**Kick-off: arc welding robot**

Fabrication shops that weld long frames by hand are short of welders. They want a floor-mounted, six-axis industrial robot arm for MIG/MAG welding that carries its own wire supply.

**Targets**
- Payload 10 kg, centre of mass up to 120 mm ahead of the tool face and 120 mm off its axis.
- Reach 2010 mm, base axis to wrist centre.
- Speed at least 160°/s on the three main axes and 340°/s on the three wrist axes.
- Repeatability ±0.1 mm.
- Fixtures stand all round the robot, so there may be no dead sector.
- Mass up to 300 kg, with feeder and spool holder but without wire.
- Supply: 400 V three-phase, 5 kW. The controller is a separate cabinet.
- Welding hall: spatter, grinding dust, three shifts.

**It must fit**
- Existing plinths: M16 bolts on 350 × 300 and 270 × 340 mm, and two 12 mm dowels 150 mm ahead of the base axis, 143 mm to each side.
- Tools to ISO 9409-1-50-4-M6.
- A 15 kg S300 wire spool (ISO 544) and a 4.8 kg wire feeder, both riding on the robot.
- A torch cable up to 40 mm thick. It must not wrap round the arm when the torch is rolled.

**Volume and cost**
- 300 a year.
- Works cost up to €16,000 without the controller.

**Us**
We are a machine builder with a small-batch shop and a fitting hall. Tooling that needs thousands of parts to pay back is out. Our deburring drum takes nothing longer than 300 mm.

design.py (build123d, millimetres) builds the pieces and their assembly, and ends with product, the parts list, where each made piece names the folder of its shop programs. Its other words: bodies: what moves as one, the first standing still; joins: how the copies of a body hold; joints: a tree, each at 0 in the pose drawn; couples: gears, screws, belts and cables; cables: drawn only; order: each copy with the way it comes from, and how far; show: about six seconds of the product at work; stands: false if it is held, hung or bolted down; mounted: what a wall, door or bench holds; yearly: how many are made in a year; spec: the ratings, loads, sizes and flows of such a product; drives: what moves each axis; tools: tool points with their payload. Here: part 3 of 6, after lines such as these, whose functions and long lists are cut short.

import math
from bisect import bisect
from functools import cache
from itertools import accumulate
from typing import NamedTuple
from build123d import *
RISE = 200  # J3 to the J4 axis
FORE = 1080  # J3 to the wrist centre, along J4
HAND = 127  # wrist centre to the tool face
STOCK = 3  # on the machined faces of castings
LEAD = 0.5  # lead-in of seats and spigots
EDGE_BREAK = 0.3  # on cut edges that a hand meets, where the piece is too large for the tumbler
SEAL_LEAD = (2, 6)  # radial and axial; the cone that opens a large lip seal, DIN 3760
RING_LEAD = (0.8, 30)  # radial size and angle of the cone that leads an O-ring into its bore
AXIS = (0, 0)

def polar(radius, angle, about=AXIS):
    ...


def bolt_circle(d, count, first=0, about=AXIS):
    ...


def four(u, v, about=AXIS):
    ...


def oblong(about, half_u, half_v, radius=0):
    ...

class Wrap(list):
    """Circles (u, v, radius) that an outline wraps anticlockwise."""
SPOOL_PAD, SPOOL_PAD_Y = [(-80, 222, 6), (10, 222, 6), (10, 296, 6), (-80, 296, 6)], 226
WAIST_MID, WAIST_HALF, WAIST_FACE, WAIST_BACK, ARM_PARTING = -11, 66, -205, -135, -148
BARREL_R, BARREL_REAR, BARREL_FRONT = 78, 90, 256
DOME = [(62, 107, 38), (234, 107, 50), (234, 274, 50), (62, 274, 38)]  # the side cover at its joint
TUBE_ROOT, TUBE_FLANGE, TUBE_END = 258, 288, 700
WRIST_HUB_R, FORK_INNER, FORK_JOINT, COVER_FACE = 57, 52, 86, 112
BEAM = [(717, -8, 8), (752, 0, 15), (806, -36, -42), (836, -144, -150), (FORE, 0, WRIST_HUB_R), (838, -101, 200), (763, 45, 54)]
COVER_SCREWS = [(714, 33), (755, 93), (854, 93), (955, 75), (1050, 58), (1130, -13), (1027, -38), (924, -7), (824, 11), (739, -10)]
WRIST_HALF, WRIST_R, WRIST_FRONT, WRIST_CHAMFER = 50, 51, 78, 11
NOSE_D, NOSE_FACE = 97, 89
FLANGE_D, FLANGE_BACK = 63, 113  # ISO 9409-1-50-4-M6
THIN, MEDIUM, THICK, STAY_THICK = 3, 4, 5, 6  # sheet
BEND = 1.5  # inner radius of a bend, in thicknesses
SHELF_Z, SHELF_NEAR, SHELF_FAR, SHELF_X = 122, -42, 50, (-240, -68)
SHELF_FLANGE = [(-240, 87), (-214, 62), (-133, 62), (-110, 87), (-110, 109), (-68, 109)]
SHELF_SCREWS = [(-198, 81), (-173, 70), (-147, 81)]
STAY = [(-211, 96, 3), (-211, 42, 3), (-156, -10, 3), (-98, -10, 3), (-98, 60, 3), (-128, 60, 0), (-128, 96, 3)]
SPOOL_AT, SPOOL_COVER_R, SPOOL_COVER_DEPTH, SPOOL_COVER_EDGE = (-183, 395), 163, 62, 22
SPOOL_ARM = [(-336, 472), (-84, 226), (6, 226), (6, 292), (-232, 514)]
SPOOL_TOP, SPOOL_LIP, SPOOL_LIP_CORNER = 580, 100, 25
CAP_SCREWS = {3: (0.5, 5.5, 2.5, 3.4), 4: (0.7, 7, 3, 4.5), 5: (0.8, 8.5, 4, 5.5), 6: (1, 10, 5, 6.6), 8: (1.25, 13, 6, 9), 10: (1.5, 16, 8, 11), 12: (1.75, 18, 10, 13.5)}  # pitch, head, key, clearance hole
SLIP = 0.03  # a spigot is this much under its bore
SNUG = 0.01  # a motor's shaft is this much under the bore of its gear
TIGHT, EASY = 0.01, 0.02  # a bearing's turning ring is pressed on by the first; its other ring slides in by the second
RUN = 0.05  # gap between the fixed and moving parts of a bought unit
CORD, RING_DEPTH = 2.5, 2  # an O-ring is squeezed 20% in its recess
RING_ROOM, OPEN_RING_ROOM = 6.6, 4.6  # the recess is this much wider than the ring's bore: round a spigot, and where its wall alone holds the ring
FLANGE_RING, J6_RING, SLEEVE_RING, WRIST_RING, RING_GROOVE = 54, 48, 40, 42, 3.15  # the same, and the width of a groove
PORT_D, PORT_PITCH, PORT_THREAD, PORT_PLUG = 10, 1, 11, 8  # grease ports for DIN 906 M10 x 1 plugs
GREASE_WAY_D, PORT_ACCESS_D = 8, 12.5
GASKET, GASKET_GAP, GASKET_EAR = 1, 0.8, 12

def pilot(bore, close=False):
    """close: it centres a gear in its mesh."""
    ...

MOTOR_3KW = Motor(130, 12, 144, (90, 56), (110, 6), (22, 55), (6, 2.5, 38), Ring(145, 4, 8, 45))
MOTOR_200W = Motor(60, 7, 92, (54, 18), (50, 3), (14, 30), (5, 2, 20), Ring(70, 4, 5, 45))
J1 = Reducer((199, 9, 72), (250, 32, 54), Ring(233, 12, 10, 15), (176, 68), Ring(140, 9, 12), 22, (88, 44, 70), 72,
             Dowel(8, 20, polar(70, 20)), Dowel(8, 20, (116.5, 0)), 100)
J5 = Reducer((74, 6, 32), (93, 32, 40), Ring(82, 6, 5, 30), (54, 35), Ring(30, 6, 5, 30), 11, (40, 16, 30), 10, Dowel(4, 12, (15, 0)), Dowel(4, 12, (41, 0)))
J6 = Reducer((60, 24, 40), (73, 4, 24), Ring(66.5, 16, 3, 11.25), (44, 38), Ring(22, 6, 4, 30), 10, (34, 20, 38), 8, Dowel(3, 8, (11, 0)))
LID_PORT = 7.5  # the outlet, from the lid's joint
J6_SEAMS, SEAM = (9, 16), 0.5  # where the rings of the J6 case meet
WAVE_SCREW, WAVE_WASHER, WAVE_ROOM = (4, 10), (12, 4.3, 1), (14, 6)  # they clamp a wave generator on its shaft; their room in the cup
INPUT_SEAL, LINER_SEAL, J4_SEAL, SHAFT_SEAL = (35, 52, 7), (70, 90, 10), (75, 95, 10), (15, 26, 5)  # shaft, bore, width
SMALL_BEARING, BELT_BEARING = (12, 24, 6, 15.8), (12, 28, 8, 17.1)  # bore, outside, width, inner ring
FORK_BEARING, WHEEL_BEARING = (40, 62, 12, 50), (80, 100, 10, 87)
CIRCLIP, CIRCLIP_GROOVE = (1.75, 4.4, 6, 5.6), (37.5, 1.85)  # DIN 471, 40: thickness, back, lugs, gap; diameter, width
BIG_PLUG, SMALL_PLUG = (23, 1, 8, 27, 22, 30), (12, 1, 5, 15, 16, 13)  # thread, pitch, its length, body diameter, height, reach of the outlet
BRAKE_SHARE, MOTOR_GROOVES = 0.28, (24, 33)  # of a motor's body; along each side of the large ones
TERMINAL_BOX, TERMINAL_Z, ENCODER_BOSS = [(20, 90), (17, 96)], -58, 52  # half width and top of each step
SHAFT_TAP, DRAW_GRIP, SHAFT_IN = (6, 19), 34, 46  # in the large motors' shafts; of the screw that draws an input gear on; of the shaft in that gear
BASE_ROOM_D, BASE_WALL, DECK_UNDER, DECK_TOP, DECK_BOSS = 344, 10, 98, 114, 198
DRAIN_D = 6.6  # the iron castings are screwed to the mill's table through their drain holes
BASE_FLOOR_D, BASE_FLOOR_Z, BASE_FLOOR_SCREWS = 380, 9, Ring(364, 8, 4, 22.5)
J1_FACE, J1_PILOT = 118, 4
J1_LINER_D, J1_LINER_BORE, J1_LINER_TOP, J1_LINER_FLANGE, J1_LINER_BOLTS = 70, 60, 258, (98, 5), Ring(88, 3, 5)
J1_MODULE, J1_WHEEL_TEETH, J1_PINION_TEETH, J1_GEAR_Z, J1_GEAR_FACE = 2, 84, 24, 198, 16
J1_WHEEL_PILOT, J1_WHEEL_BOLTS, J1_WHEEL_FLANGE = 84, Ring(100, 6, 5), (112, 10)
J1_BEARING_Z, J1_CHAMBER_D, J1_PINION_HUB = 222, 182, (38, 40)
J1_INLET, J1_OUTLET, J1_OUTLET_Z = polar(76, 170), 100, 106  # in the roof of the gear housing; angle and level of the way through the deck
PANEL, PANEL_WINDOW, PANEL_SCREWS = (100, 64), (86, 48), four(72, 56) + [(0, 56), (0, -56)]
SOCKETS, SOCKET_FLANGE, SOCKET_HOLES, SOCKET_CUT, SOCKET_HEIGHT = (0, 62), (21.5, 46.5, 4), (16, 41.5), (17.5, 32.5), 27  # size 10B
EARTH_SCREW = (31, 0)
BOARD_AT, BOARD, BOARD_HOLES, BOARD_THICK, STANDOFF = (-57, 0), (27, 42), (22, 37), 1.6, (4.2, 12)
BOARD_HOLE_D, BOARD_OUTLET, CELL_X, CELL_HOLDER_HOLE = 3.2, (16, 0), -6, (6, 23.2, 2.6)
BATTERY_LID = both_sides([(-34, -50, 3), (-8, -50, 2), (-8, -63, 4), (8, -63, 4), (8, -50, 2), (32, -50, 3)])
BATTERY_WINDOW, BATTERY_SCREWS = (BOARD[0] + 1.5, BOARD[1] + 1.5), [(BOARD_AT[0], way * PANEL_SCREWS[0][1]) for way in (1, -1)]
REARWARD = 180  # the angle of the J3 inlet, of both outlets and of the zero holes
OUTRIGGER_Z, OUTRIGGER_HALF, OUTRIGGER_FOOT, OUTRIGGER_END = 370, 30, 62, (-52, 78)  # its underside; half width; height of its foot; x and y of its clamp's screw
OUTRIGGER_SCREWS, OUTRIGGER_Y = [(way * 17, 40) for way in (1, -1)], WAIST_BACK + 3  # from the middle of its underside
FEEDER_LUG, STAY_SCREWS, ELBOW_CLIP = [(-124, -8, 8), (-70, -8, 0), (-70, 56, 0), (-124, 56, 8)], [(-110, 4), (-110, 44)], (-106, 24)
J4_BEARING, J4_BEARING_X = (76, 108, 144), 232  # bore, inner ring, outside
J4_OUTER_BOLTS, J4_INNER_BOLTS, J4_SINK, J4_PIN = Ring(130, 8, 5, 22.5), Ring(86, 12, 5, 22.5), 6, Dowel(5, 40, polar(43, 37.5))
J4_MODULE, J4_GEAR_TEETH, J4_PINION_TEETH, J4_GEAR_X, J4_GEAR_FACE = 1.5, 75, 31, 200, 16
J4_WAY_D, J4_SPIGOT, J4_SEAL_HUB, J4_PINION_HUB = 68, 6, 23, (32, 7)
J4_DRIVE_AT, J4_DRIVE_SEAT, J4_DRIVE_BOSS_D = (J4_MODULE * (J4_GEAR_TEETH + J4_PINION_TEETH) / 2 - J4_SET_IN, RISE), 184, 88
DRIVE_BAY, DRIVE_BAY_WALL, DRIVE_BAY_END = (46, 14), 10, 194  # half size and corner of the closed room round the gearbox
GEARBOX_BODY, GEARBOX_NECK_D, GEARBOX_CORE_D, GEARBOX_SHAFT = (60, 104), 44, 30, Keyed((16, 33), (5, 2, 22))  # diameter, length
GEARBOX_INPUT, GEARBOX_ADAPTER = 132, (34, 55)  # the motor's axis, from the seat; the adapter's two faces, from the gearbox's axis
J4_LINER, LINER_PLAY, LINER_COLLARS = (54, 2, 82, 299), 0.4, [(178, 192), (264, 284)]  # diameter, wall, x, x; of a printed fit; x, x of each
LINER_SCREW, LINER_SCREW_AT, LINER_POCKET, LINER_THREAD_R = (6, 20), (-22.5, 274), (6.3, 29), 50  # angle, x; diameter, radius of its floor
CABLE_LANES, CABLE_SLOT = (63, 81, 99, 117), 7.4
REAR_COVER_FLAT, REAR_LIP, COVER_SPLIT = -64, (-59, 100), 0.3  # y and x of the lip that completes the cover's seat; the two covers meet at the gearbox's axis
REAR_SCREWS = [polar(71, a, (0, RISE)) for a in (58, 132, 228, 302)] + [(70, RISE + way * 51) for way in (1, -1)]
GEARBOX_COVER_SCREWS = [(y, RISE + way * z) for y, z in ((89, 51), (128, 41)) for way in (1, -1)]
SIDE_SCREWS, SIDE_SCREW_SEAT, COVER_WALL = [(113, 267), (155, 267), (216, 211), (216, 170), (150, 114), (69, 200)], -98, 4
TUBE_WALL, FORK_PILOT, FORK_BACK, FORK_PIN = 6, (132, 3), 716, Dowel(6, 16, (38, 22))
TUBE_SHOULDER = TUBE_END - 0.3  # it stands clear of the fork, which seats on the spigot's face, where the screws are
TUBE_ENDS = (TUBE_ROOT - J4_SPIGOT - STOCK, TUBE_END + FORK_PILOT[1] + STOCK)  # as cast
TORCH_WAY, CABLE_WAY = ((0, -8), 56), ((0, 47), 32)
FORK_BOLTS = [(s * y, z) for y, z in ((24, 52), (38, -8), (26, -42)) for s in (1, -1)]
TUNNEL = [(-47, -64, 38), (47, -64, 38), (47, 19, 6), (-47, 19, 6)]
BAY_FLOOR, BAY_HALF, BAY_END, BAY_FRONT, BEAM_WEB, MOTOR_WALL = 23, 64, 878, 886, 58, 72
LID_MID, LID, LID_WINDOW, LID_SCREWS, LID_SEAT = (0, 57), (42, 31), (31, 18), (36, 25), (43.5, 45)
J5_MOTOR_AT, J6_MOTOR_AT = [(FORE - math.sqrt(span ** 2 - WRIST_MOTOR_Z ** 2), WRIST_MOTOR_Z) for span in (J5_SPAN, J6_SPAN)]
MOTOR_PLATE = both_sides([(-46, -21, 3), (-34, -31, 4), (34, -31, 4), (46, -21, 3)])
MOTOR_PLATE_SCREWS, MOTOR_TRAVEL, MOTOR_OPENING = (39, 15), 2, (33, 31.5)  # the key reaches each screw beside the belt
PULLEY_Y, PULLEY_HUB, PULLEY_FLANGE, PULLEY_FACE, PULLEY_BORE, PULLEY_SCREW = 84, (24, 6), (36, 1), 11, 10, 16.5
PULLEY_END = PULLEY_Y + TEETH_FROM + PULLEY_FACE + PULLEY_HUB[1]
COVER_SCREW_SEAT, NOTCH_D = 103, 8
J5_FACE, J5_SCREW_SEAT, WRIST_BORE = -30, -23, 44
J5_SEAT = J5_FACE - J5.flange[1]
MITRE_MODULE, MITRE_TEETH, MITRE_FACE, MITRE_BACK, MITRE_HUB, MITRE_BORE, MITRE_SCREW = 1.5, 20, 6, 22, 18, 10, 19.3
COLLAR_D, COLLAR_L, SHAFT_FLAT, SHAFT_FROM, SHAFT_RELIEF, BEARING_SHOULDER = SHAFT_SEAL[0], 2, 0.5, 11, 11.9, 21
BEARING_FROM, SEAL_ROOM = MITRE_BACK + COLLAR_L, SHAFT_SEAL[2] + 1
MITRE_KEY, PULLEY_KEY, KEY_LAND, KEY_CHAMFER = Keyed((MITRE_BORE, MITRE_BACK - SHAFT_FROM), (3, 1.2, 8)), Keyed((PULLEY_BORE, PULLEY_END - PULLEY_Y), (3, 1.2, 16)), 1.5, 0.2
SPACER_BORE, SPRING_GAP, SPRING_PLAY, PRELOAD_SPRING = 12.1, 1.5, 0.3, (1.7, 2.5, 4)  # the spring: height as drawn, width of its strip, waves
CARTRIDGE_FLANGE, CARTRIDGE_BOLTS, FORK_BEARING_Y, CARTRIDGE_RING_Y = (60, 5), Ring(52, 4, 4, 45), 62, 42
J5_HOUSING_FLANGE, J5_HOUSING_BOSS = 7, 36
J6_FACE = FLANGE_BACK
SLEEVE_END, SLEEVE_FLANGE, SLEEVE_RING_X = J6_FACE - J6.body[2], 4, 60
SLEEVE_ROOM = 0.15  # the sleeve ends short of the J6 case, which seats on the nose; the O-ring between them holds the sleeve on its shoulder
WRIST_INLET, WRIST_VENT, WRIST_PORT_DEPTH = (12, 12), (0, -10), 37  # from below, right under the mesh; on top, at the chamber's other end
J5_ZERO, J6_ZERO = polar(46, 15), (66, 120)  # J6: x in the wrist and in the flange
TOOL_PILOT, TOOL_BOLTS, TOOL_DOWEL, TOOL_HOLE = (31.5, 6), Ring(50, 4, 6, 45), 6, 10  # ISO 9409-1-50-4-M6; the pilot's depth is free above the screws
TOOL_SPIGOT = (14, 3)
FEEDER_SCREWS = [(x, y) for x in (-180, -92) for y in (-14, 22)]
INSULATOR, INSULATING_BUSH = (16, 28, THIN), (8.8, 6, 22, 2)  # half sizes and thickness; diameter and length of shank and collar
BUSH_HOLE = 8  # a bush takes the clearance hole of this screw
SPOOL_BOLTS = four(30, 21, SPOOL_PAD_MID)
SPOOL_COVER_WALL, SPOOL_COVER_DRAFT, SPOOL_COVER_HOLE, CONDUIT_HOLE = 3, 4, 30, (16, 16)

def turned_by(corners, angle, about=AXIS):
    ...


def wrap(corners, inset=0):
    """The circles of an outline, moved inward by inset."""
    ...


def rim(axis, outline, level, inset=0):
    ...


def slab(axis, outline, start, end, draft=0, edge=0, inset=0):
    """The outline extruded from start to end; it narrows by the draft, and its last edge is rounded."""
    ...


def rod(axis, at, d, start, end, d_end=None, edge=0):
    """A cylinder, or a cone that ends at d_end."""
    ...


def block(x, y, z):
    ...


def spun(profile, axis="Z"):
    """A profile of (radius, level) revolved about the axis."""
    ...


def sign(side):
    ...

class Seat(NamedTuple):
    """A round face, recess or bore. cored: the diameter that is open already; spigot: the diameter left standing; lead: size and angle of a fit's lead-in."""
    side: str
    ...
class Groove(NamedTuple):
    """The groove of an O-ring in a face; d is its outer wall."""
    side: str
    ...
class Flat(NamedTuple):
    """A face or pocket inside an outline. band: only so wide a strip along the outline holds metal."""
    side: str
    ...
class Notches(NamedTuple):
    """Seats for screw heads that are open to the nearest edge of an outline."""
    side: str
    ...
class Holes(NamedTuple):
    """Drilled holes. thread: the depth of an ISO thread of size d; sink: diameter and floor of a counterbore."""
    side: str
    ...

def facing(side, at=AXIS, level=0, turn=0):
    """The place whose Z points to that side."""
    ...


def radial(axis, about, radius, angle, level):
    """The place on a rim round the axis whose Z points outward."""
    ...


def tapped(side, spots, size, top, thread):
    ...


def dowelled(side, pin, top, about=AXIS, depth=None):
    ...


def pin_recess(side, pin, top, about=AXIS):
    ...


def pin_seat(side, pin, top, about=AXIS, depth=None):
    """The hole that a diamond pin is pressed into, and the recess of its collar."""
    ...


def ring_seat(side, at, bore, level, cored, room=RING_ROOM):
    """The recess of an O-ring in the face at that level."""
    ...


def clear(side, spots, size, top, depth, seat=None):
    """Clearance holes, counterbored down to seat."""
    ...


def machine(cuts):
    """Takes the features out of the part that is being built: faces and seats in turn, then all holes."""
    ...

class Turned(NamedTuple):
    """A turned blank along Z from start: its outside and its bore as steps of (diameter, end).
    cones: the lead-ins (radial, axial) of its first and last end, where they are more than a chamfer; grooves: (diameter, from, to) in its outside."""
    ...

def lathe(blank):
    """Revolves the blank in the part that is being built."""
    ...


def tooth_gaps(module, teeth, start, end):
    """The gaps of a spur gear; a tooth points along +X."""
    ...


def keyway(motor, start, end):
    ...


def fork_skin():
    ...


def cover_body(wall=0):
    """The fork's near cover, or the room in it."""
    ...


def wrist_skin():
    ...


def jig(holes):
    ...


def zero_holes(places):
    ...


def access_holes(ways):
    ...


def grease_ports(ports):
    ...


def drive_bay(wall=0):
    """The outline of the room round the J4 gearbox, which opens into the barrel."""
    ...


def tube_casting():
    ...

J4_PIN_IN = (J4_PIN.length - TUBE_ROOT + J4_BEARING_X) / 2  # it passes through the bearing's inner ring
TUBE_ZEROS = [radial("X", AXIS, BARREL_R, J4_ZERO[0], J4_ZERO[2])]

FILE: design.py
TUBE_ACCESS = [(radial("X", AXIS, BARREL_R + 1, *LINER_SCREW_AT), BARREL_R + 1 - LINER_THREAD_R)]
TUBE_JIG = [(radial("X", AXIS, LINER_THREAD_R, *LINER_SCREW_AT), LINER_SCREW[0], LINER_THREAD_R - J4_WAY_D / 2 + 2)]
TUBE_CUTS = [
    Seat("-X", AXIS, 2 * BARREL_R + 6, TUBE_ENDS[0], TUBE_ROOT - J4_SPIGOT, J4_WAY_D - 2 * STOCK),
    Seat("-X", AXIS, 2 * BARREL_R + 6, TUBE_ROOT - J4_SPIGOT, TUBE_ROOT, spigot=pilot(J4_BEARING[0])),
    Seat("-X", AXIS, J4_WAY_D, TUBE_ROOT - J4_SPIGOT, TUBE_FLANGE - 3, J4_WAY_D - 2 * STOCK, fit=True),
    Seat("+X", AXIS, 2 * BARREL_R + 44, TUBE_ENDS[1], TUBE_END + FORK_PILOT[1]),
    Seat("+X", AXIS, 2 * BARREL_R + 44, TUBE_END + FORK_PILOT[1], TUBE_SHOULDER, spigot=pilot(FORK_PILOT[0])),
]
TUBE_HOLES = [holes._replace(jig=True) for holes in (
    tapped("-X", J4_INNER_BOLTS.spots(), J4_INNER_BOLTS.size, TUBE_ROOT, 14),
    *pin_seat("-X", J4_PIN, TUBE_ROOT, depth=J4_PIN_IN + 2),
    tapped("+X", FORK_BOLTS, 6, TUBE_END + FORK_PILOT[1], 15),
    *pin_seat("+X", FORK_PIN, TUBE_END + FORK_PILOT[1]),
)]


@cache
def make_forearm_tube():
    with BuildPart() as tube:
        add(tube_casting())
        machine(TUBE_CUTS + TUBE_HOLES)
        access_holes(TUBE_ACCESS)
        jig(TUBE_JIG)
        zero_holes(TUBE_ZEROS)
    return tube.part


WRIST_CENTRE = (FORE, 0)


def belt_room(side):
    """The pocket in one beam, toward y = side."""
    boss = rod("Y", WRIST_CENTRE, J5.flange[0] + 14, 0, J5_SEAT - STOCK) if side < 0 else rod("Y", WRIST_CENTRE, FORK_BEARING[1] + 16, 0, MOTOR_WALL + STOCK + 1)
    room = slab("Y", Wrap(BEAM), side * 95, side * BEAM_WEB, inset=4)
    room -= [block((700, BAY_FRONT + 14), sorted((0, side * (MOTOR_WALL + STOCK))), (-100, 110)), boss, *[rod("Y", at, 11, -100, 100) for at in COVER_SCREWS]]
    bore = J5.body[0] if side < 0 else FORK_BEARING[1]
    return room + [rod("Y", WRIST_CENTRE, bore - 2 * STOCK, 0, side * 90), slab("Y", oblong(J5_MOTOR_AT if side < 0 else J6_MOTOR_AT, *MOTOR_OPENING, 6), side * 55, side * 90)]


@cache
def fork_room():
    with BuildPart() as room:
        add(slab("Y", [(BAY_FRONT + STOCK, 130), (BAY_FRONT + STOCK, TUNNEL[2][1], 3), (850, TUNNEL[2][1]), (850, -100), (1160, -100), (1160, 130)], -FORK_INNER, FORK_INNER))
        add(slab("X", TUNNEL, FORK_BACK, BAY_FRONT - 10))
        add(slab("Y", Wrap(BEAM), -BAY_HALF, BAY_HALF, inset=3) & block((FORK_BACK, BAY_END), (-100, 100), (BAY_FLOOR, 110)))
        add(slab("X", oblong(LID_MID, *LID_WINDOW, 6), BAY_END - 2, BAY_FRONT + STOCK + 2))
        add([rod("X", *way, TUBE_END - 10, FORK_BACK + 2) for way in (TORCH_WAY, CABLE_WAY)])
        add([belt_room(-1), belt_room(1)])
    return room.part


@cache
def fork_casting():
    return fork_skin() - fork_room()


def beam_cuts(side, motor_at):
    way = sign(side)
    return [
        Flat(side, wrap(Wrap(BEAM), -8), way * (FORK_JOINT + STOCK), way * FORK_JOINT, 36),
        Flat(side, [(motor_at[0] + u + math.copysign(MOTOR_TRAVEL + 1, u), motor_at[1] + v * 1.04, 6.5) for u, v, _ in MOTOR_PLATE], way * FORK_JOINT, way * MOTOR_WALL),
        tapped(side, four(*MOTOR_PLATE_SCREWS, motor_at), 4, way * MOTOR_WALL, 10),
        tapped(side, COVER_SCREWS, 4, way * FORK_JOINT, 9.5),
    ]


FORK_CUTS = [
    *beam_cuts("-Y", J5_MOTOR_AT),
    Seat("-Y", WRIST_CENTRE, J5.flange[0] + 1, -FORK_JOINT, J5_SEAT, J5.body[0] - 2 * STOCK),
    Seat("-Y", WRIST_CENTRE, J5.body[0], J5_SEAT, 1 - FORK_INNER, J5.body[0] - 2 * STOCK, fit=True),
    tapped("-Y", J5.case_bolts.spots(WRIST_CENTRE), 5, J5_SEAT, 12),
    *pin_seat("-Y", J5.case_pin, J5_SEAT, WRIST_CENTRE),
    *beam_cuts("+Y", J6_MOTOR_AT),
    Seat("+Y", WRIST_CENTRE, FORK_BEARING[1] + EASY, MOTOR_WALL + STOCK + 1, FORK_INNER - 1, FORK_BEARING[1] - 2 * STOCK, fit=True),
    Flat("+X", oblong(LID_MID, *LID_SEAT), BAY_FRONT + STOCK, BAY_FRONT),
    Seat("-X", AXIS, 2 * BARREL_R + 6, TUBE_END - STOCK, TUBE_END),
    Seat("-X", AXIS, FORK_PILOT[0], TUBE_END, TUBE_END + FORK_PILOT[1], fit=True),
    clear("-X", FORK_BOLTS, 6, TUBE_END + FORK_PILOT[1], FORK_BACK - TUBE_END - FORK_PILOT[1] + 0.5),
    dowelled("-X", FORK_PIN, TUBE_END + FORK_PILOT[1]),
]
FORK_JIG = [(facing("+X", at, BAY_FRONT), 4, 10) for at in four(*LID_SCREWS, LID_MID)]
FORK_ZEROS = [facing("+Y", (FORE + J5_ZERO[0], J5_ZERO[1]), BEAM_WEB)]


@cache
def make_fork():
    with BuildPart() as fork:
        add(fork_casting())
        machine(FORK_CUTS)
        jig(FORK_JIG)
        zero_holes(FORK_ZEROS)
    return fork.part


def cover_outside(side):
    return cover_body() if side == "-Y" else cover_body().mirror(Plane.XZ)


@cache
def cover_room(side):
    room = cover_body(COVER_WALL) - Notches("-Y", COVER_SCREWS, Wrap(BEAM), NOTCH_D + 5, -130, -60).solids()
    return room if side == "-Y" else room.mirror(Plane.XZ)


def cover_cuts(side):
    way, inside, joint = sign(side), "+Y" if side == "-Y" else "-Y", FORK_JOINT + GASKET_GAP
    return [
        Flat(inside, wrap(Wrap(BEAM), -4), way * (FORK_JOINT - STOCK), way * joint, 20),
        clear(inside, COVER_SCREWS, 4, way * joint, COVER_SCREW_SEAT - joint + 0.5),
        Notches(side, COVER_SCREWS, Wrap(BEAM), NOTCH_D, way * (COVER_FACE + 1), way * COVER_SCREW_SEAT),
    ]


def fork_cover(side):
    with BuildPart() as cover:
        add(cover_outside(side))
        add(cover_room(side), mode=Mode.SUBTRACT)
        machine(cover_cuts(side))
    return cover.part


def make_near_cover():
    return fork_cover("-Y")


def make_far_cover():
    return fork_cover("+Y")


@cache
def wrist_room():
    cored = WRIST_BORE - 2 * STOCK
    with BuildPart() as room:
        add(rod("Y", AXIS, cored, J5_SCREW_SEAT + STOCK, WRIST_HALF + 10))
        add(rod("X", AXIS, cored - 2, 0, WRIST_FRONT + 10))
        add(rod("Y", AXIS, J5.body[0] - STOCK, J5_FACE - 7, -WRIST_HALF - 10))
        add(rod("Y", AXIS, 16, 0, -WRIST_HALF))
    return room.part


@cache
def wrist_outside():
    return wrist_skin() + rod("Y", AXIS, CARTRIDGE_FLANGE[0] + 4, 0, WRIST_HALF + 2)


WRIST_CUTS = [
    Seat("-Y", AXIS, J5.body[0] + STOCK, -WRIST_HALF, J5_FACE - 4, 16),
    Seat("-Y", AXIS, J5.output[0], J5_FACE - 4, J5_FACE, 16, fit=True),
    Groove("-Y", AXIS, WRIST_RING + OPEN_RING_ROOM, J5_FACE, J5_FACE + RING_DEPTH),
    clear("-Y", J5.output_bolts.spots(), 5, J5_FACE, J5_SCREW_SEAT - J5_FACE + STOCK),
    *pin_seat("-Y", J5.output_pin, J5_FACE, depth=J5_SCREW_SEAT - J5_FACE + STOCK),
    Seat("+Y", AXIS, CARTRIDGE_FLANGE[0] + 8, WRIST_HALF + 2, WRIST_HALF, WRIST_BORE - 2 * STOCK),
    Seat("+Y", AXIS, WRIST_BORE, WRIST_HALF, J5_SCREW_SEAT, 16, fit=True, lead=RING_LEAD),
    tapped("+Y", CARTRIDGE_BOLTS.spots(), 4, WRIST_HALF, 9),
    Flat("+X", oblong(AXIS, WRIST_HALF + 4, WRIST_R + 4, 11), WRIST_FRONT + STOCK, WRIST_FRONT, 48),
    Seat("+X", AXIS, J6.body[0], WRIST_FRONT, SLEEVE_END - SLEEVE_FLANGE, WRIST_BORE - 8, fit=True),
    Seat("+X", AXIS, WRIST_BORE, SLEEVE_END - SLEEVE_FLANGE, 8, WRIST_BORE - 8, fit=True, lead=RING_LEAD),
    tapped("+X", J6.case_bolts.spots(), 3, WRIST_FRONT, 10.5),
]
WRIST_PORTS = [(facing(side, at, sign(side) * WRIST_R), WRIST_PORT_DEPTH) for side, at in (("-Z", WRIST_INLET), ("+Z", WRIST_VENT))]
WRIST_ZEROS = [facing("+Y", at, WRIST_HALF) for at in (J5_ZERO, (J6_ZERO[0], 0))]


@cache
def make_wrist():
    with BuildPart() as wrist:
        add(wrist_outside())
        add(wrist_room(), mode=Mode.SUBTRACT)
        machine(WRIST_CUTS)
        grease_ports(WRIST_PORTS)
        zero_holes(WRIST_ZEROS)
    return wrist.part


# ================================================================ gears, shafts and bearing housings
def tip(module, teeth):
    return module * (teeth + 2)


def turned_piece(blank, cuts=(), more=()):
    with BuildPart() as piece:
        lathe(blank)
        machine(cuts)
        if more:
            add(more, mode=Mode.SUBTRACT)
    return piece.part


def set_screw_hole(size, blank, level):
    """Tapped from the hub's side into the keyway."""
    hub_r, bore_r = blank.outside[-1][0] / 2, blank.inside[0][0] / 2
    return Holes("+X", [(0, level)], size, hub_r, hub_r - bore_r + 3, hub_r - bore_r + 1)


J1_JOURNAL = J1_BEARING_Z - J1_GEAR_Z
J1_WHEEL = Turned(0, [(tip(J1_MODULE, J1_WHEEL_TEETH), J1_GEAR_FACE), (WHEEL_BEARING[3] - 1, J1_JOURNAL), (WHEEL_BEARING[0] + TIGHT, J1_JOURNAL + WHEEL_BEARING[2])],
                  [(J1_WHEEL_PILOT, J1_PILOT), (J1.bore, J1_JOURNAL + WHEEL_BEARING[2])])
J1_WHEEL_CUTS = [clear("-Z", J1_WHEEL_BOLTS.spots(), 5, 0, J1_GEAR_FACE + 0.5)]
J1_PINION = Turned(0, [(tip(J1_MODULE, J1_PINION_TEETH), J1_GEAR_FACE + 2), J1_PINION_HUB], [(MOTOR_3KW.shaft[0], J1_PINION_HUB[1])])
J1_PINION_CUTS = [set_screw_hole(5, J1_PINION, J1_PINION_HUB[1] - 10)]
J4_GEAR_LENGTH = J4_BEARING_X - J4_GEAR_X
J4_GEAR = Turned(-J4_SEAL_HUB, [(J4_SEAL[0], 0), (tip(J4_MODULE, J4_GEAR_TEETH), J4_GEAR_FACE), (J4_BEARING[1] - 2, J4_GEAR_LENGTH), (pilot(J4_BEARING[0]), J4_GEAR_LENGTH + J4_SPIGOT)],
                 [(J4_WAY_D, J4_GEAR_LENGTH + J4_SPIGOT)], (SEAL_LEAD, ()))
J4_GEAR_CUTS = [clear("+Z", J4_INNER_BOLTS.spots(), J4_INNER_BOLTS.size, J4_GEAR_LENGTH, J4_GEAR_LENGTH + 0.5), dowelled("+Z", J4_PIN, J4_GEAR_LENGTH, depth=J4_PIN_IN + 2)]
J4_PINION_LENGTH = J4_GEAR_FACE + 2 + J4_PINION_HUB[1]
J4_PINION = Turned(0, [(tip(J4_MODULE, J4_PINION_TEETH), J4_GEAR_FACE + 2), (J4_PINION_HUB[0], J4_PINION_LENGTH)], [(GEARBOX_SHAFT.shaft[0], J4_PINION_LENGTH)])
J4_PINION_CUTS = [set_screw_hole(4, J4_PINION, J4_PINION_LENGTH - J4_PINION_HUB[1] / 2)]


def make_j1_wheel():
    return turned_piece(J1_WHEEL, J1_WHEEL_CUTS, tooth_gaps(J1_MODULE, J1_WHEEL_TEETH, -1, J1_GEAR_FACE + 1))


def make_j1_pinion():
    return turned_piece(J1_PINION, J1_PINION_CUTS, [*tooth_gaps(J1_MODULE, J1_PINION_TEETH, -1, J1_GEAR_FACE + 3), keyway(MOTOR_3KW, -1, J1_PINION_HUB[1] + 1)])


def make_j4_ring_gear():
    return turned_piece(J4_GEAR, J4_GEAR_CUTS, tooth_gaps(J4_MODULE, J4_GEAR_TEETH, -1, J4_GEAR_FACE + 1))


def make_j4_pinion():
    return turned_piece(J4_PINION, J4_PINION_CUTS, [*tooth_gaps(J4_MODULE, J4_PINION_TEETH, -1, J4_GEAR_FACE + 3), keyway(GEARBOX_SHAFT, -1, J4_PINION_LENGTH + 1)])


J1_LINER = Turned(DECK_UNDER - J1_LINER_FLANGE[1], [(J1_LINER_FLANGE[0], DECK_UNDER), (J1_LINER_D - SLIP, J1_LINER_TOP)], [(J1_LINER_BORE, J1_LINER_TOP)], ((), SEAL_LEAD))
J1_LINER_CUTS = [clear("-Z", J1_LINER_BOLTS.spots(), 5, J1_LINER.start, J1_LINER_FLANGE[1] + 0.5)]


def make_j1_liner():
    return turned_piece(J1_LINER, J1_LINER_CUTS)


def make_j4_liner():
    """Z is the forearm's X. The rear collar sits in the ring gear, the front one in the tube, whose set screw stands in its pocket."""
    (d, wall, start, end), (angle, level), (pocket, floor) = J4_LINER, LINER_SCREW_AT, LINER_POCKET
    blank = Turned(start, [step for rear, front in LINER_COLLARS for step in ((d, rear), (J4_WAY_D - LINER_PLAY, front))] + [(d, end)], [(d - 2 * wall, end)])
    with BuildPart() as liner:
        lathe(blank)
        with BuildSketch(Plane.XY.offset(LINER_COLLARS[0][0] - 20)) as slots:
            for lane in CABLE_LANES:
                with Locations(polar(J4_WAY_D / 2 - CABLE_SLOT + 10, lane)):
                    SlotOverall(20, CABLE_SLOT, rotation=lane)
        extrude(slots.sketch, end - start, mode=Mode.SUBTRACT)
        add(radial("Z", AXIS, floor, angle, level) * rod("Z", AXIS, pocket, 0, 10), mode=Mode.SUBTRACT)
    return liner.part


# The wrist's shafts and housings have their origin at the wrist centre.
JOURNAL = SMALL_BEARING[0] + TIGHT
J5_COLLAR_FROM = J5.input[2] - J5_FACE
J5_BEARING_FROM, CROSS_BEARING_FROM = J5_COLLAR_FROM + 1 + SEAL_ROOM, BEARING_FROM + SEAL_ROOM
MITRE_END, PULLEY_SEAT = (pilot(MITRE_BORE), MITRE_BACK), (pilot(PULLEY_BORE), PULLEY_END)
J5_SHAFT = Turned(J5.input[1] - J5_FACE + 0.5, [(pilot(J5.bore), J5_COLLAR_FROM), (COLLAR_D, J5_BEARING_FROM), (JOURNAL, PULLEY_Y), PULLEY_SEAT])
CROSS_SHAFT = Turned(SHAFT_FROM, [MITRE_END, (COLLAR_D, CROSS_BEARING_FROM), (JOURNAL, PULLEY_Y), PULLEY_SEAT])
J6_SHAFT = Turned(SHAFT_FROM, [MITRE_END, (COLLAR_D, BEARING_FROM), (JOURNAL, SLEEVE_END), (pilot(J6.bore), J6_FACE - J6.input[1] - 0.5)])
J5_SHAFT_END, J6_SHAFT_END = [tapped(side, [AXIS], WAVE_SCREW[0], level, WAVE_SCREW[1]) for side, level in (("-Z", J5_SHAFT.start), ("+Z", J6_SHAFT.outside[-1][1]))]


def relief(shaft):
    """Between its two journals a long shaft is ground under size, so that a bearing slides along it: diameter, from, to."""
    (_, start), (_, end) = shaft.outside[1:3]
    return SHAFT_RELIEF, start + SMALL_BEARING[2] + 1, end - SMALL_BEARING[2] - 1


def wave_flat(d, start, end):
    """The flat toward +X that drives a wave generator by its D-shaped bore."""
    return Flat("+X", oblong((0, (start + end) / 2), d / 2, (end - start) / 2), d / 2 + 1, d / 2 - SHAFT_FLAT)


def key_seat(keyed, start=0):
    """The keyway toward +X in a shaft's end that begins at that level."""
    d, (width, height, length), r = keyed.shaft[0], keyed.key, keyed.key[0] / 2
    return Flat("+X", Wrap([(0, start + KEY_LAND + r, r), (0, start + KEY_LAND + length - r, r)]), d / 2, d / 2 + height - width)


J5_SHAFT_CUTS = [wave_flat(J5.bore, J5_SHAFT.start - 1, J5_COLLAR_FROM - 0.5), key_seat(PULLEY_KEY, PULLEY_Y)]
CROSS_SHAFT_CUTS = [key_seat(MITRE_KEY, SHAFT_FROM), key_seat(PULLEY_KEY, PULLEY_Y)]
J6_SHAFT_CUTS = [wave_flat(J6.bore, SLEEVE_END + 0.5, J6_SHAFT.outside[-1][1] + 1), key_seat(MITRE_KEY, SHAFT_FROM)]


def make_j5_shaft():
    return turned_piece(J5_SHAFT, [*J5_SHAFT_CUTS, J5_SHAFT_END])


def make_cross_shaft():
    return turned_piece(CROSS_SHAFT._replace(grooves=[relief(CROSS_SHAFT)]), CROSS_SHAFT_CUTS)


def make_j6_shaft():
    return turned_piece(J6_SHAFT._replace(grooves=[relief(J6_SHAFT)]), [*J6_SHAFT_CUTS, J6_SHAFT_END])


def bearing_bores(start, end, last=SMALL_BEARING):
    return [(SMALL_BEARING[1] + EASY, start + SMALL_BEARING[2]), (BEARING_SHOULDER, end - last[2] - SPRING_GAP), (last[1] + EASY, end)]


def ring_groove(level):
    return WRIST_BORE - 2 * RING_DEPTH, level - RING_GROOVE / 2, level + RING_GROOVE / 2


J5_CASE_END, CIRCLIP_Y = J5.flange[2] - J5_FACE, FORK_BEARING_Y + FORK_BEARING[2]

J5_HOUSING = Turned(J5_BEARING_FROM - SEAL_ROOM, [(J5_HOUSING_BOSS, J5.output[1] - J5_FACE + 1), (pilot(J5.output[0]), J5_CASE_END), (J5.flange[0], J5_CASE_END + J5_HOUSING_FLANGE), (J5_HOUSING_BOSS, PULLEY_Y)],
                    [(SHAFT_SEAL[1], J5_BEARING_FROM), *bearing_bores(J5_BEARING_FROM, PULLEY_Y, BELT_BEARING)])
J5_HOUSING_CUTS = [clear("-Z", J5.case_bolts.spots(), 5, J5_CASE_END, J5_HOUSING_FLANGE + 0.5)]
CARTRIDGE = Turned(BEARING_FROM, [(pilot(WRIST_BORE), WRIST_HALF), (CARTRIDGE_FLANGE[0], WRIST_HALF + CARTRIDGE_FLANGE[1]), (WRIST_BORE, FORK_BEARING_Y),
                                  (FORK_BEARING[0] - EASY, PULLEY_Y - 3), (FORK_BEARING[0] - 4, PULLEY_Y)],
                   [(SHAFT_SEAL[1], CROSS_BEARING_FROM), *bearing_bores(CROSS_BEARING_FROM, PULLEY_Y)],
                   grooves=[ring_groove(CARTRIDGE_RING_Y), (CIRCLIP_GROOVE[0], CIRCLIP_Y, CIRCLIP_Y + CIRCLIP_GROOVE[1])])
CARTRIDGE_CUTS = [clear("+Z", CARTRIDGE_BOLTS.spots(), 4, WRIST_HALF + CARTRIDGE_FLANGE[1], CARTRIDGE_FLANGE[1] + 0.5)]
SLEEVE = Turned(BEARING_FROM, [(pilot(WRIST_BORE), SLEEVE_END - SLEEVE_FLANGE), (pilot(J6.body[0]), SLEEVE_END - SLEEVE_ROOM)],
                [*bearing_bores(BEARING_FROM, SLEEVE_END)[:-1], (SMALL_BEARING[1] + EASY, SLEEVE_END - SLEEVE_ROOM)], grooves=[ring_groove(SLEEVE_RING_X)])
NOSE = Turned(WRIST_FRONT, [(NOSE_D, NOSE_FACE)], [(J6.body[0], NOSE_FACE)])
NOSE_CUTS = [clear("+Z", J6.case_bolts.spots(), 3, NOSE_FACE, NOSE_FACE - WRIST_FRONT + 0.5)]
TOOL_FLOOR = HAND - TOOL_PILOT[1] - J6.output_bolts.size
TOOL_FLANGE = Turned(FLANGE_BACK - TOOL_SPIGOT[1], [(pilot(TOOL_SPIGOT[0]), FLANGE_BACK), (FLANGE_D, HAND)], [(TOOL_HOLE, TOOL_FLOOR), (TOOL_PILOT[0], HAND)])
TOOL_FLANGE_CUTS = [
    clear("+Z", J6.output_bolts.spots(), 4, TOOL_FLOOR, TOOL_FLOOR - J6_FACE + 0.5),
    dowelled("+Z", J6.output_pin, TOOL_FLOOR),
    tapped("+Z", TOOL_BOLTS.spots(), 6, HAND, HAND - FLANGE_BACK + 2),
    Holes("+Z", [(0, TOOL_BOLTS.d / 2)], TOOL_DOWEL, HAND, 9, reamed=True),
]
TOOL_FLANGE_JIG = [pin_recess("-Z", J6.output_pin, FLANGE_BACK)._replace(jig=True)]
TOOL_FLANGE_ZEROS = [radial("Z", AXIS, FLANGE_D / 2, 0, J6_ZERO[1])]


def make_j5_housing():
    return turned_piece(J5_HOUSING, J5_HOUSING_CUTS)


def make_cartridge():
    return turned_piece(CARTRIDGE, CARTRIDGE_CUTS)


def make_j6_sleeve():
    return turned_piece(SLEEVE)


def make_wrist_nose():
    return turned_piece(NOSE, NOSE_CUTS)


def make_tool_flange():
    with BuildPart() as flange:
        lathe(TOOL_FLANGE)
        machine(TOOL_FLANGE_CUTS + TOOL_FLANGE_JIG)
        zero_holes(TOOL_FLANGE_ZEROS)
    return flange.part


# ================================================================ sheet, formed cover and board
def region(outline):
    return Face(rim("Z", outline, 0))


def discs(spots, d):
    return [Face(Wire.make_circle(d / 2, Plane((*at, 0)))) for at in spots]


def loose(spots, size):
    return discs(spots, CAP_SCREWS[size][3])


def through(spots, size, thickness):
    """Holes tapped right through a plate."""
    return tapped("+Z", spots, size, thickness, thickness + 2 * CAP_SCREWS[size][0])


def blank_of(outline, openings):
    """What the laser cuts."""
    with BuildSketch() as flat:
        add(outline)
        add(openings, mode=Mode.SUBTRACT)
    return flat.sketch


def plate(flat, thickness, cuts=()):
    with BuildPart() as piece:
        extrude(flat, thickness, dir=(0, 0, 1))
        machine(cuts)
    return piece.part


SOCKET_SCREWS = [at for u in SOCKETS for at in four(*SOCKET_HOLES, (u, 0))]
STANDOFFS = four(*BOARD_HOLES, BOARD_AT)
BATTERY_LID_CUTS = [Holes("+Z", STANDOFFS, STANDOFF[0], THIN, THIN + 1)]
PANEL_CUTS = [through(SOCKET_SCREWS, 4, MEDIUM), through([EARTH_SCREW], 6, MEDIUM)]
MOTOR_PLATE_CUTS = [through(MOTOR_200W.bolts.spots(), 5, THICK)]
STAY_CUTS = [through(SHELF_SCREWS, 6, STAY_THICK)]


def connector_plate_blank():
    return blank_of(region(oblong(AXIS, *PANEL, 6)),
                    [*loose(PANEL_SCREWS + BATTERY_SCREWS, 5), *[region(oblong((u, 0), *SOCKET_CUT, 2)) for u in SOCKETS], region(oblong(BOARD_AT, *BATTERY_WINDOW, 2))])


def battery_lid_blank():
    return blank_of(region(turned_by(BATTERY_LID, 0, BOARD_AT)), loose(BATTERY_SCREWS, 5))


def insulator_blank():
    half = (FEEDER_SCREWS[1][1] - FEEDER_SCREWS[0][1]) / 2
    return blank_of(region(oblong(AXIS, *INSULATOR[:2], 3)), loose([(0, half), (0, -half)], BUSH_HOLE))


def barrel_end(side, play, split):
    """The barrel's rear face on one side of the gearbox's axis; play is the gap round the liner and the gearbox."""
    middle, screws = J4_DRIVE_AT[0], REAR_SCREWS if side < 0 else GEARBOX_COVER_SCREWS
    face = discs([AXIS], 2 * BARREL_R)[0] + region([(y, z - RISE, r) for y, z, r in drive_bay(DRIVE_BAY_WALL)])
    ends = sorted((middle + side * split / 2, REAR_COVER_FLAT + 0.5 if side < 0 else 200))
    openings = [*discs([AXIS] * (side < 0), J4_LINER[0] + 2 * play), *discs([(middle, 0)], GEARBOX_BODY[0] + 2 * play), *loose([(y, z - RISE) for y, z in screws], 4)]
    return blank_of(face & region([(y, z) for z, way in ((-99, 1), (99, -1)) for y in ends[::way]]), openings)


def rear_cover_blank():
    return barrel_end(-1, 1, COVER_SPLIT)


def gearbox_cover_blank():
    return barrel_end(1, 1, COVER_SPLIT)


def rear_gasket_blank():
    """It wipes the liner, and with its fellow closes round the gearbox."""
    return barrel_end(-1, 0, 0)


def gearbox_gasket_blank():
    return barrel_end(1, 0, 0)


def rim_gasket(outline, width, screws):
    """A strip inside the outline, with an ear round each screw."""
    ears = [region(Wrap([(*at, GASKET_EAR / 2), (*out, GASKET_EAR / 2)])) for at, out in Notches("+Z", screws, outline, GASKET_EAR, 0, 0).runs()]
    return blank_of(region(outline), [Face(rim("Z", outline, 0, width)) - ears, *loose(screws, 4)])


def side_gasket_blank():
    return rim_gasket(DOME, 2 * COVER_WALL, SIDE_SCREWS)


def fork_gasket_blank():
    return rim_gasket(Wrap(BEAM), COVER_WALL + 1, COVER_SCREWS)


def bay_gasket_blank():
    return blank_of(bay_lid_blank(), [region(oblong(AXIS, *LID_WINDOW, 6))])


def connector_gasket_blank():
    return blank_of(region(oblong(AXIS, *PANEL, 6)), [region(oblong(AXIS, *PANEL_WINDOW, 8)), *loose(PANEL_SCREWS + BATTERY_SCREWS, 5)])


def battery_gasket_blank():
    return blank_of(battery_lid_blank(), [region(oblong(BOARD_AT, *BATTERY_WINDOW, 2))])


def bay_lid_blank():
    return blank_of(region(oblong(AXIS, *LID, 4)), loose(four(*LID_SCREWS), 4))


def motor_plate_blank():
    r = CAP_SCREWS[4][3] / 2
    slots = [region(Wrap([(u + MOTOR_TRAVEL, v, r), (u - MOTOR_TRAVEL, v, r)])) for u, v in four(*MOTOR_PLATE_SCREWS)]
    return blank_of(region(MOTOR_PLATE), [*slots, *discs([AXIS], MOTOR_200W.spigot[0] + 0.3)])


def base_floor_blank():
    # What drains from the tub and the deck leaves the base by the hole in the middle
    # The disc is too wide for the tumbler: its edges are broken with a brush, which is not drawn
    return blank_of(discs([AXIS], BASE_FLOOR_D), [*loose(BASE_FLOOR_SCREWS.spots(), BASE_FLOOR_SCREWS.size), *discs([AXIS], DRAIN_D)])


def stay_blank():
    return blank_of(region(STAY), loose(STAY_SCREWS, 8))


def make_base_floor():
    return plate(base_floor_blank(), THIN)


def make_connector_plate():
    return plate(connector_plate_blank(), MEDIUM, PANEL_CUTS)


def make_battery_lid():
    return plate(battery_lid_blank(), THIN, BATTERY_LID_CUTS)


def make_feeder_insulator():
    return plate(insulator_blank(), INSULATOR[2])


def make_rear_cover():
    return plate(rear_cover_blank(), THIN)


def make_gearbox_cover():
    return plate(gearbox_cover_blank(), THIN)


def make_rear_gasket():
    return plate(rear_gasket_blank(), GASKET)


def make_gearbox_gasket():
    return plate(gearbox_gasket_blank(), GASKET)


def make_side_gasket():
    return plate(side_gasket_blank(), GASKET)


def make_fork_gasket():
    return plate(fork_gasket_blank(), GASKET)


def make_bay_gasket():
    return plate(bay_gasket_blank(), GASKET)


def make_connector_gasket():
    return plate(connector_gasket_blank(), GASKET)


def make_battery_gasket():
    return plate(battery_gasket_blank(), GASKET)


def make_bay_lid():
    return plate(bay_lid_blank(), THIN)


def make_motor_plate():
    return plate(motor_plate_blank(), THICK, MOTOR_PLATE_CUTS)


def make_feeder_stay():
    return plate(stay_blank(), STAY_THICK, STAY_CUTS)


def folded(upright, screw, top, holes, top_holes, thickness, near, height):
    """An upright plate (x, z) from y = near, whose level top (x, y) is bent toward +Y at that height."""
    (left, *_), (right, *_) = top[-1], top[0]
    outer = (1 + BEND) * thickness
    corner = (near + outer, height - outer)
    with BuildPart() as bracket:
        add(slab("Y", [*upright, (right, corner[1]), (left, corner[1])], near, near + thickness))
        add((rod("X", corner, 2 * outer, left, right) - rod("X", corner, 2 * BEND * thickness, left, right)) & block((left, right), (near, corner[0]), (corner[1], height)))
        add(slab("Z", [(left, corner[0]), (right, corner[0]), *top], height - thickness, height))
        machine([clear("-Y", holes, screw, near, thickness + 1), clear("+Z", top_holes, BUSH_HOLE, height, thickness + 1)])
    return bracket.part


SHELF_TOP = [(SHELF_X[1], SHELF_FAR, 4), (SHELF_X[0], SHELF_FAR, 4)]
LIP_LEFT, LIP_RIGHT, LIP_END = SPOOL_ARM[0][0], SPOOL_ARM[-1][0], SPOOL_PAD_Y + SPOOL_LIP
LIP = [(LIP_RIGHT, LIP_END - SPOOL_LIP_CORNER), (LIP_RIGHT - SPOOL_LIP_CORNER, LIP_END), (LIP_LEFT + SPOOL_LIP_CORNER, LIP_END), (LIP_LEFT, LIP_END - SPOOL_LIP_CORNER)]
SHELF = (SHELF_FLANGE, 6, SHELF_TOP, SHELF_SCREWS, FEEDER_SCREWS, MEDIUM, SHELF_NEAR, SHELF_Z)
SPOOL_BRACKET = (SPOOL_ARM, 8, LIP, SPOOL_BOLTS, [], THICK, SPOOL_PAD_Y, SPOOL_TOP)


# The outrigger is drawn upside down, from the middle of its underside.
OUTRIGGER_TIP = (WAIST_MID - OUTRIGGER_END[0], OUTRIGGER_END[1])
OUTRIGGER_TOP = [(OUTRIGGER_HALF, OUTRIGGER_Y + 30), (OUTRIGGER_TIP[0] + 30, OUTRIGGER_TIP[1] + 10, 10), (OUTRIGGER_TIP[0] - 9, OUTRIGGER_TIP[1] + 10, 10), (-OUTRIGGER_HALF, OUTRIGGER_Y + 30)]
OUTRIGGER = ([(way * OUTRIGGER_HALF, -OUTRIGGER_FOOT, 6) for way in (-1, 1)], 6, OUTRIGGER_TOP, [(u, -v) for u, v in OUTRIGGER_SCREWS], [], THICK, OUTRIGGER_Y, 0)
OUTRIGGER_CUTS = [tapped("+Z", [OUTRIGGER_TIP], 6, 0, THICK + 2)]


def make_harness_outrigger():
    with BuildPart() as outrigger:
        add(folded(*OUTRIGGER))
        machine(OUTRIGGER_CUTS)
    return outrigger.part


def make_feeder_shelf():
    return folded(*SHELF)


def make_spool_arm():
    """It is too long for the tumbler: the blank's edges are broken with a brush before it is bent."""
    with BuildPart() as arm:
        add(folded(*SPOOL_BRACKET))
        flats, bend = arm.faces().sort_by(SortBy.AREA)[-4:], arm.faces().filter_by(GeomType.CYLINDER).sort_by(SortBy.AREA)[-2:]
        faces = [*flats, *bend]
        chamfer([e for face in faces for e in face.outer_wire().edges() if sum(e in other.edges() for other in faces) == 1], EDGE_BREAK)
    return arm.part


def spool_cover_form(wall=0, beyond=0):
    """The outside of a cover half from its rim at z = 0, or the tool that it is formed over."""
    lean, top = math.tan(math.radians(SPOOL_COVER_DRAFT)), SPOOL_COVER_DEPTH - wall
    r = SPOOL_COVER_R - wall
    return spun([(0, -beyond), (r + beyond * lean, -beyond), (r - top * lean, top, SPOOL_COVER_EDGE - wall), (0, top)])


def make_spool_cover():
    d, height = CONDUIT_HOLE
    with BuildPart() as cover:
        add(spool_cover_form())
        add(spool_cover_form(SPOOL_COVER_WALL, 1), mode=Mode.SUBTRACT)
        add([rod("Z", AXIS, SPOOL_COVER_HOLE, 0, SPOOL_COVER_DEPTH + 1), rod("X", (0, height), d, 0, SPOOL_COVER_R + 1)], mode=Mode.SUBTRACT)
    return cover.part


def make_battery_board():
    u, v, d = CELL_HOLDER_HOLE
    return plate(blank_of(region(oblong(AXIS, *BOARD)), discs(four(*BOARD_HOLES), BOARD_HOLE_D) + discs(four(u, v, (CELL_X, 0))[::2], d)), BOARD_THICK)


# ================================================================ bought parts
def ring_of(outside, bore, start, end):
    return rod("Z", AXIS, outside, start, end) - rod("Z", AXIS, bore, start, end)


def built(solids, hollows=()):
    with BuildPart() as piece:
        for solid in solids:
            add(solid)
        if hollows:
            add(hollows, mode=Mode.SUBTRACT)
    return piece.part


def pins(spots, d, start, end):
    return [rod("Z", at, d, start, end) for at in spots]


def hexagon(key, start, end):
    return slab("Z", bolt_circle(key / math.cos(math.radians(30)), 6), start, end)


@cache
def make_cap_screw(size, length):
    """ISO 4762."""
    _, head, key, _ = CAP_SCREWS[size]
    r, c = size / 2, min(0.12 * size, 0.6)
    return built([spun([(0, -length), (r - c, -length), (r, c - length), (r, 0), (head / 2, 0), (head / 2, 0.9 * size), (0.44 * head, size), (0, size)])], [hexagon(key, 0.45 * size, size)])


def make_set_screw(size, length):
    """ISO 4026."""
    r, c = size / 2, 0.12 * size
    return built([spun([(0, -length), (r - c, -length), (r, c - length), (r, 0), (0, 0)])], [hexagon(r, -0.39 * length, 0)])


def notched(motor):
    """The section of a motor's body, with room for its screws."""
    half, head = motor.square / 2, CAP_SCREWS[motor.bolts.size][1]
    inner = motor.bolts.spots()[0][0] - head / 2 - 1.2
    return [c for k in range(4) for c in turned_by([(half, inner, 2), (inner, inner, head / 3), (inner, half, 2)], 90 * k)]


def grooves(motor, start, end):
    half = motor.square / 2
    return [Rot(0, 0, 90 * k) * block((half - 4, half + 1), (way * v - 2, way * v + 2), (start, end)) for k in range(4) for v in MOTOR_GROOVES for way in (1, -1) if v < half - 20]


def brake_from(motor):
    return -round(motor.body * (1 - BRAKE_SHARE))


def drive_shaft(motor, start, end):
    """A shaft with its key toward +X."""
    d, (width, height, length) = motor.shaft[0], motor.key
    r = (width - SNUG) / 2
    return [spun([(0, start), ((d - SNUG) / 2, start), ((d - SNUG) / 2, end - LEAD), (d / 2 - LEAD, end), (0, end)]),
            slab("X", Wrap([(0, end - 3 - r, r), (0, end - 3 - length + r, r)]), 0, d / 2 + height)]


def motor_sockets(motor):
    """The places of the power and encoder sockets: Z points out of the motor, from the face that the plug seats on."""
    if motor.square > 100:
        return facing("+X", (0, TERMINAL_Z), TERMINAL_BOX[-1][1]), facing("+X", (0, -motor.body - motor.cap[1] / 2), ENCODER_BOSS)
    return tuple(facing("-Z", (way * 13, 0), -motor.body - motor.cap[1]) for way in (1, -1))


def plug_of(motor):
    return BIG_PLUG if motor.square > 100 else SMALL_PLUG


def socket_thread(motor, which):
    d, _, length, *_ = plug_of(motor)
    return motor_sockets(motor)[which] * rod("Z", AXIS, d, -1, length)


def make_stator(motor):
    half, back, large = motor.square / 2, brake_from(motor), motor.square > 100
    body = slab("Z", notched(motor), -motor.flange, back).cut(*grooves(motor, back, -motor.flange)) if large else slab("Z", notched(motor), -motor.flange, back)
    box = [slab("X", oblong((0, TERMINAL_Z), w, w, 3), half - 5, top) for w, top in TERMINAL_BOX] + [socket_thread(motor, 0)]
    front = [slab("Z", oblong(AXIS, half, half, half / 6), 0, -motor.flange), rod("Z", AXIS, pilot(motor.spigot[0], close=True), 0, motor.spigot[1])]
    return built([body, *front, *box * large], [rod("Z", AXIS, half + 1, back, -motor.flange - 2), rod("Z", AXIS, motor.shaft[0] + 2 * RUN, back, motor.spigot[1]),
                                                *pins(motor.bolts.spots(), CAP_SCREWS[motor.bolts.size][3], -motor.flange, 0)])


def make_brake(motor):
    return built([slab("Z", notched(motor), brake_from(motor), -motor.body)], [rod("Z", AXIS, motor.shaft[0] + 2 * RUN, 0, -motor.body), *grooves(motor, -motor.body, 0)])


def make_encoder(motor):
    d, length = motor.cap
    sockets = [motor_sockets(motor)[1] * slab("Z", oblong(AXIS, 15, 15, 3), -15, 0)] if motor.square > 100 else [socket_thread(motor, 0)]
    return built([rod("Z", AXIS, d, -motor.body, -motor.body - length, edge=2), *sockets, socket_thread(motor, 1)], [rod("Z", AXIS, motor.shaft[0] + 2 * RUN, -motor.body, -motor.body - length / 2 - 1)])


def make_rotor(motor):
    return built([*drive_shaft(motor, -motor.body - motor.cap[1] / 2, motor.shaft[1]), rod("Z", AXIS, motor.square / 2, brake_from(motor) + 1, -motor.flange - 3)],
                 pins([AXIS] * (motor.square > 100), SHAFT_TAP[0], motor.shaft[1], motor.shaft[1] - SHAFT_TAP[1] - 2))


def plug_outlet(plug):
    _, _, _, _, height, reach = plug
    return Vector(reach, 0, 0.62 * height)


def make_plug(plug):
    """A right-angle plug whose cable leaves toward +X."""
    thread, _, length, d, height, reach = plug
    return built([rod("Z", AXIS, d, 0, height, edge=1), rod("X", (0, plug_outlet(plug).Z), 0.68 * height, 0, reach)], [rod("Z", AXIS, thread, 0, length + 1)])


def lid_port(unit):
    return radial("Z", AXIS, unit.lid[0] / 2, REARWARD, unit.body[2] + LID_PORT)


def make_reducer_case(unit, cuts=()):
    (d, start, end), (flange, *levels) = unit.body, unit.flange
    with BuildPart() as case:
        add([rod("Z", AXIS, pilot(d), start, end), rod("Z", AXIS, flange, *levels)])
        add([rod("Z", AXIS, unit.output[0], 0, max(end, levels[1])), *pins(unit.case_bolts.spots(), CAP_SCREWS[unit.case_bolts.size][3], *levels)], mode=Mode.SUBTRACT)
        if unit.case_pin:
            add(rod("Z", unit.case_pin.at, unit.case_pin.d + SNUG, *levels), mode=Mode.SUBTRACT)
        if unit.lid:
            lid, length, wall = unit.lid
            add(rod("Z", AXIS, lid, end, end + length, edge=2) - rod("Z", AXIS, unit.output[0], end, end + length - wall))
            add(lid_port(unit) * rod("Z", AXIS, PORT_D, 0, -PORT_THREAD), mode=Mode.SUBTRACT)
        machine(cuts)
    return case.part


J5_CASE_CUTS = [ring_seat("+Z", AXIS, FLANGE_RING, J5.flange[2], 0)]
J6_CASE_CUTS = [ring_seat("+Z", AXIS, J6_RING, J6.body[2] + SLEEVE_ROOM, 0, OPEN_RING_ROOM)]


def make_j6_case():
    d = J6.flange[0]
    return built([make_reducer_case(J6, J6_CASE_CUTS)], [ring_of(d + 1, d - 2 * SEAM, level, level + SEAM) for level in J6_SEAMS])


def make_reducer_output(unit):
    (d, length), (input_d, start, _), pin = unit.output, unit.input, unit.output_pin
    inside = min(unit.body[1], unit.flange[1]) - 1
    r = pilot(d, close=unit is not J1) / 2
    step = [(r, inside), (d / 2 - RUN, inside)] * (unit is not J1)
    outside = [(0, 0), (d / 2 - LEAD, 0), (r, LEAD), *step, (d / 2 - RUN, length), (0, length)]
    hollows = [rod("Z", AXIS, input_d + 2 * RUN, max(start - RUN, 0), length), rod("Z", pin.at, pin.d + SNUG, 0, pin.length / 2 + 1), *pins(unit.output_bolts.spots(), unit.output_bolts.size, 0, unit.thread + 2)]
    hollows += pins(bolt_circle(unit.ways, 3, J1_OUTLET), GREASE_WAY_D, 0, length) if unit.ways else [rod("Z", AXIS, WAVE_ROOM[0], start - WAVE_ROOM[1], start)]
    hollows += [rod("Z", AXIS, unit.bore, 0, length)] * (unit is J1) + [rod("Z", AXIS, TOOL_SPIGOT[0], 0, TOOL_SPIGOT[1] + 1)] * (unit is J6)
    return built([spun(outside)], hollows)


def make_centre_gear():
    """The hollow input of the J1 reducer."""
    (d, start, end), (flange, thick) = J1.input, J1_WHEEL_FLANGE
    blank = Turned(start, [(d, end), (flange, end + thick), (J1_WHEEL_PILOT - SLIP, end + thick + J1_PILOT - 0.5)], [(J1.bore, end + thick + J1_PILOT - 0.5)])
    return turned_piece(blank, more=pins(J1_WHEEL_BOLTS.spots(), J1_WHEEL_BOLTS.size, end, end + thick))


def make_input_gear(unit):
    d, start, end = unit.input
    floor = start + SHAFT_IN
    return turned_piece(Turned(start, [(d, end)]), [clear("+Z", [AXIS], SHAFT_TAP[0], end, end - floor + 1, floor + DRAW_GRIP)], [rod("Z", AXIS, unit.bore, start, floor) + keyway(MOTOR_3KW, start, floor)])


def make_wave_generator(unit, hub_length=0):
    d, start, end = unit.input
    flat = block((unit.bore / 2 - SHAFT_FLAT + SLIP, d), (-d, d), (start + 2, end - 1))
    return built([rod("Z", AXIS, d, start, end), rod("Z", AXIS, COLLAR_D, start, end + hub_length)], [rod("Z", AXIS, unit.bore, start, end + hub_length) - flat])


GEARBOX_MOTOR_SEAT = facing("-X", (0, -GEARBOX_INPUT), GEARBOX_ADAPTER[1])
ADAPTER_THREAD = 11
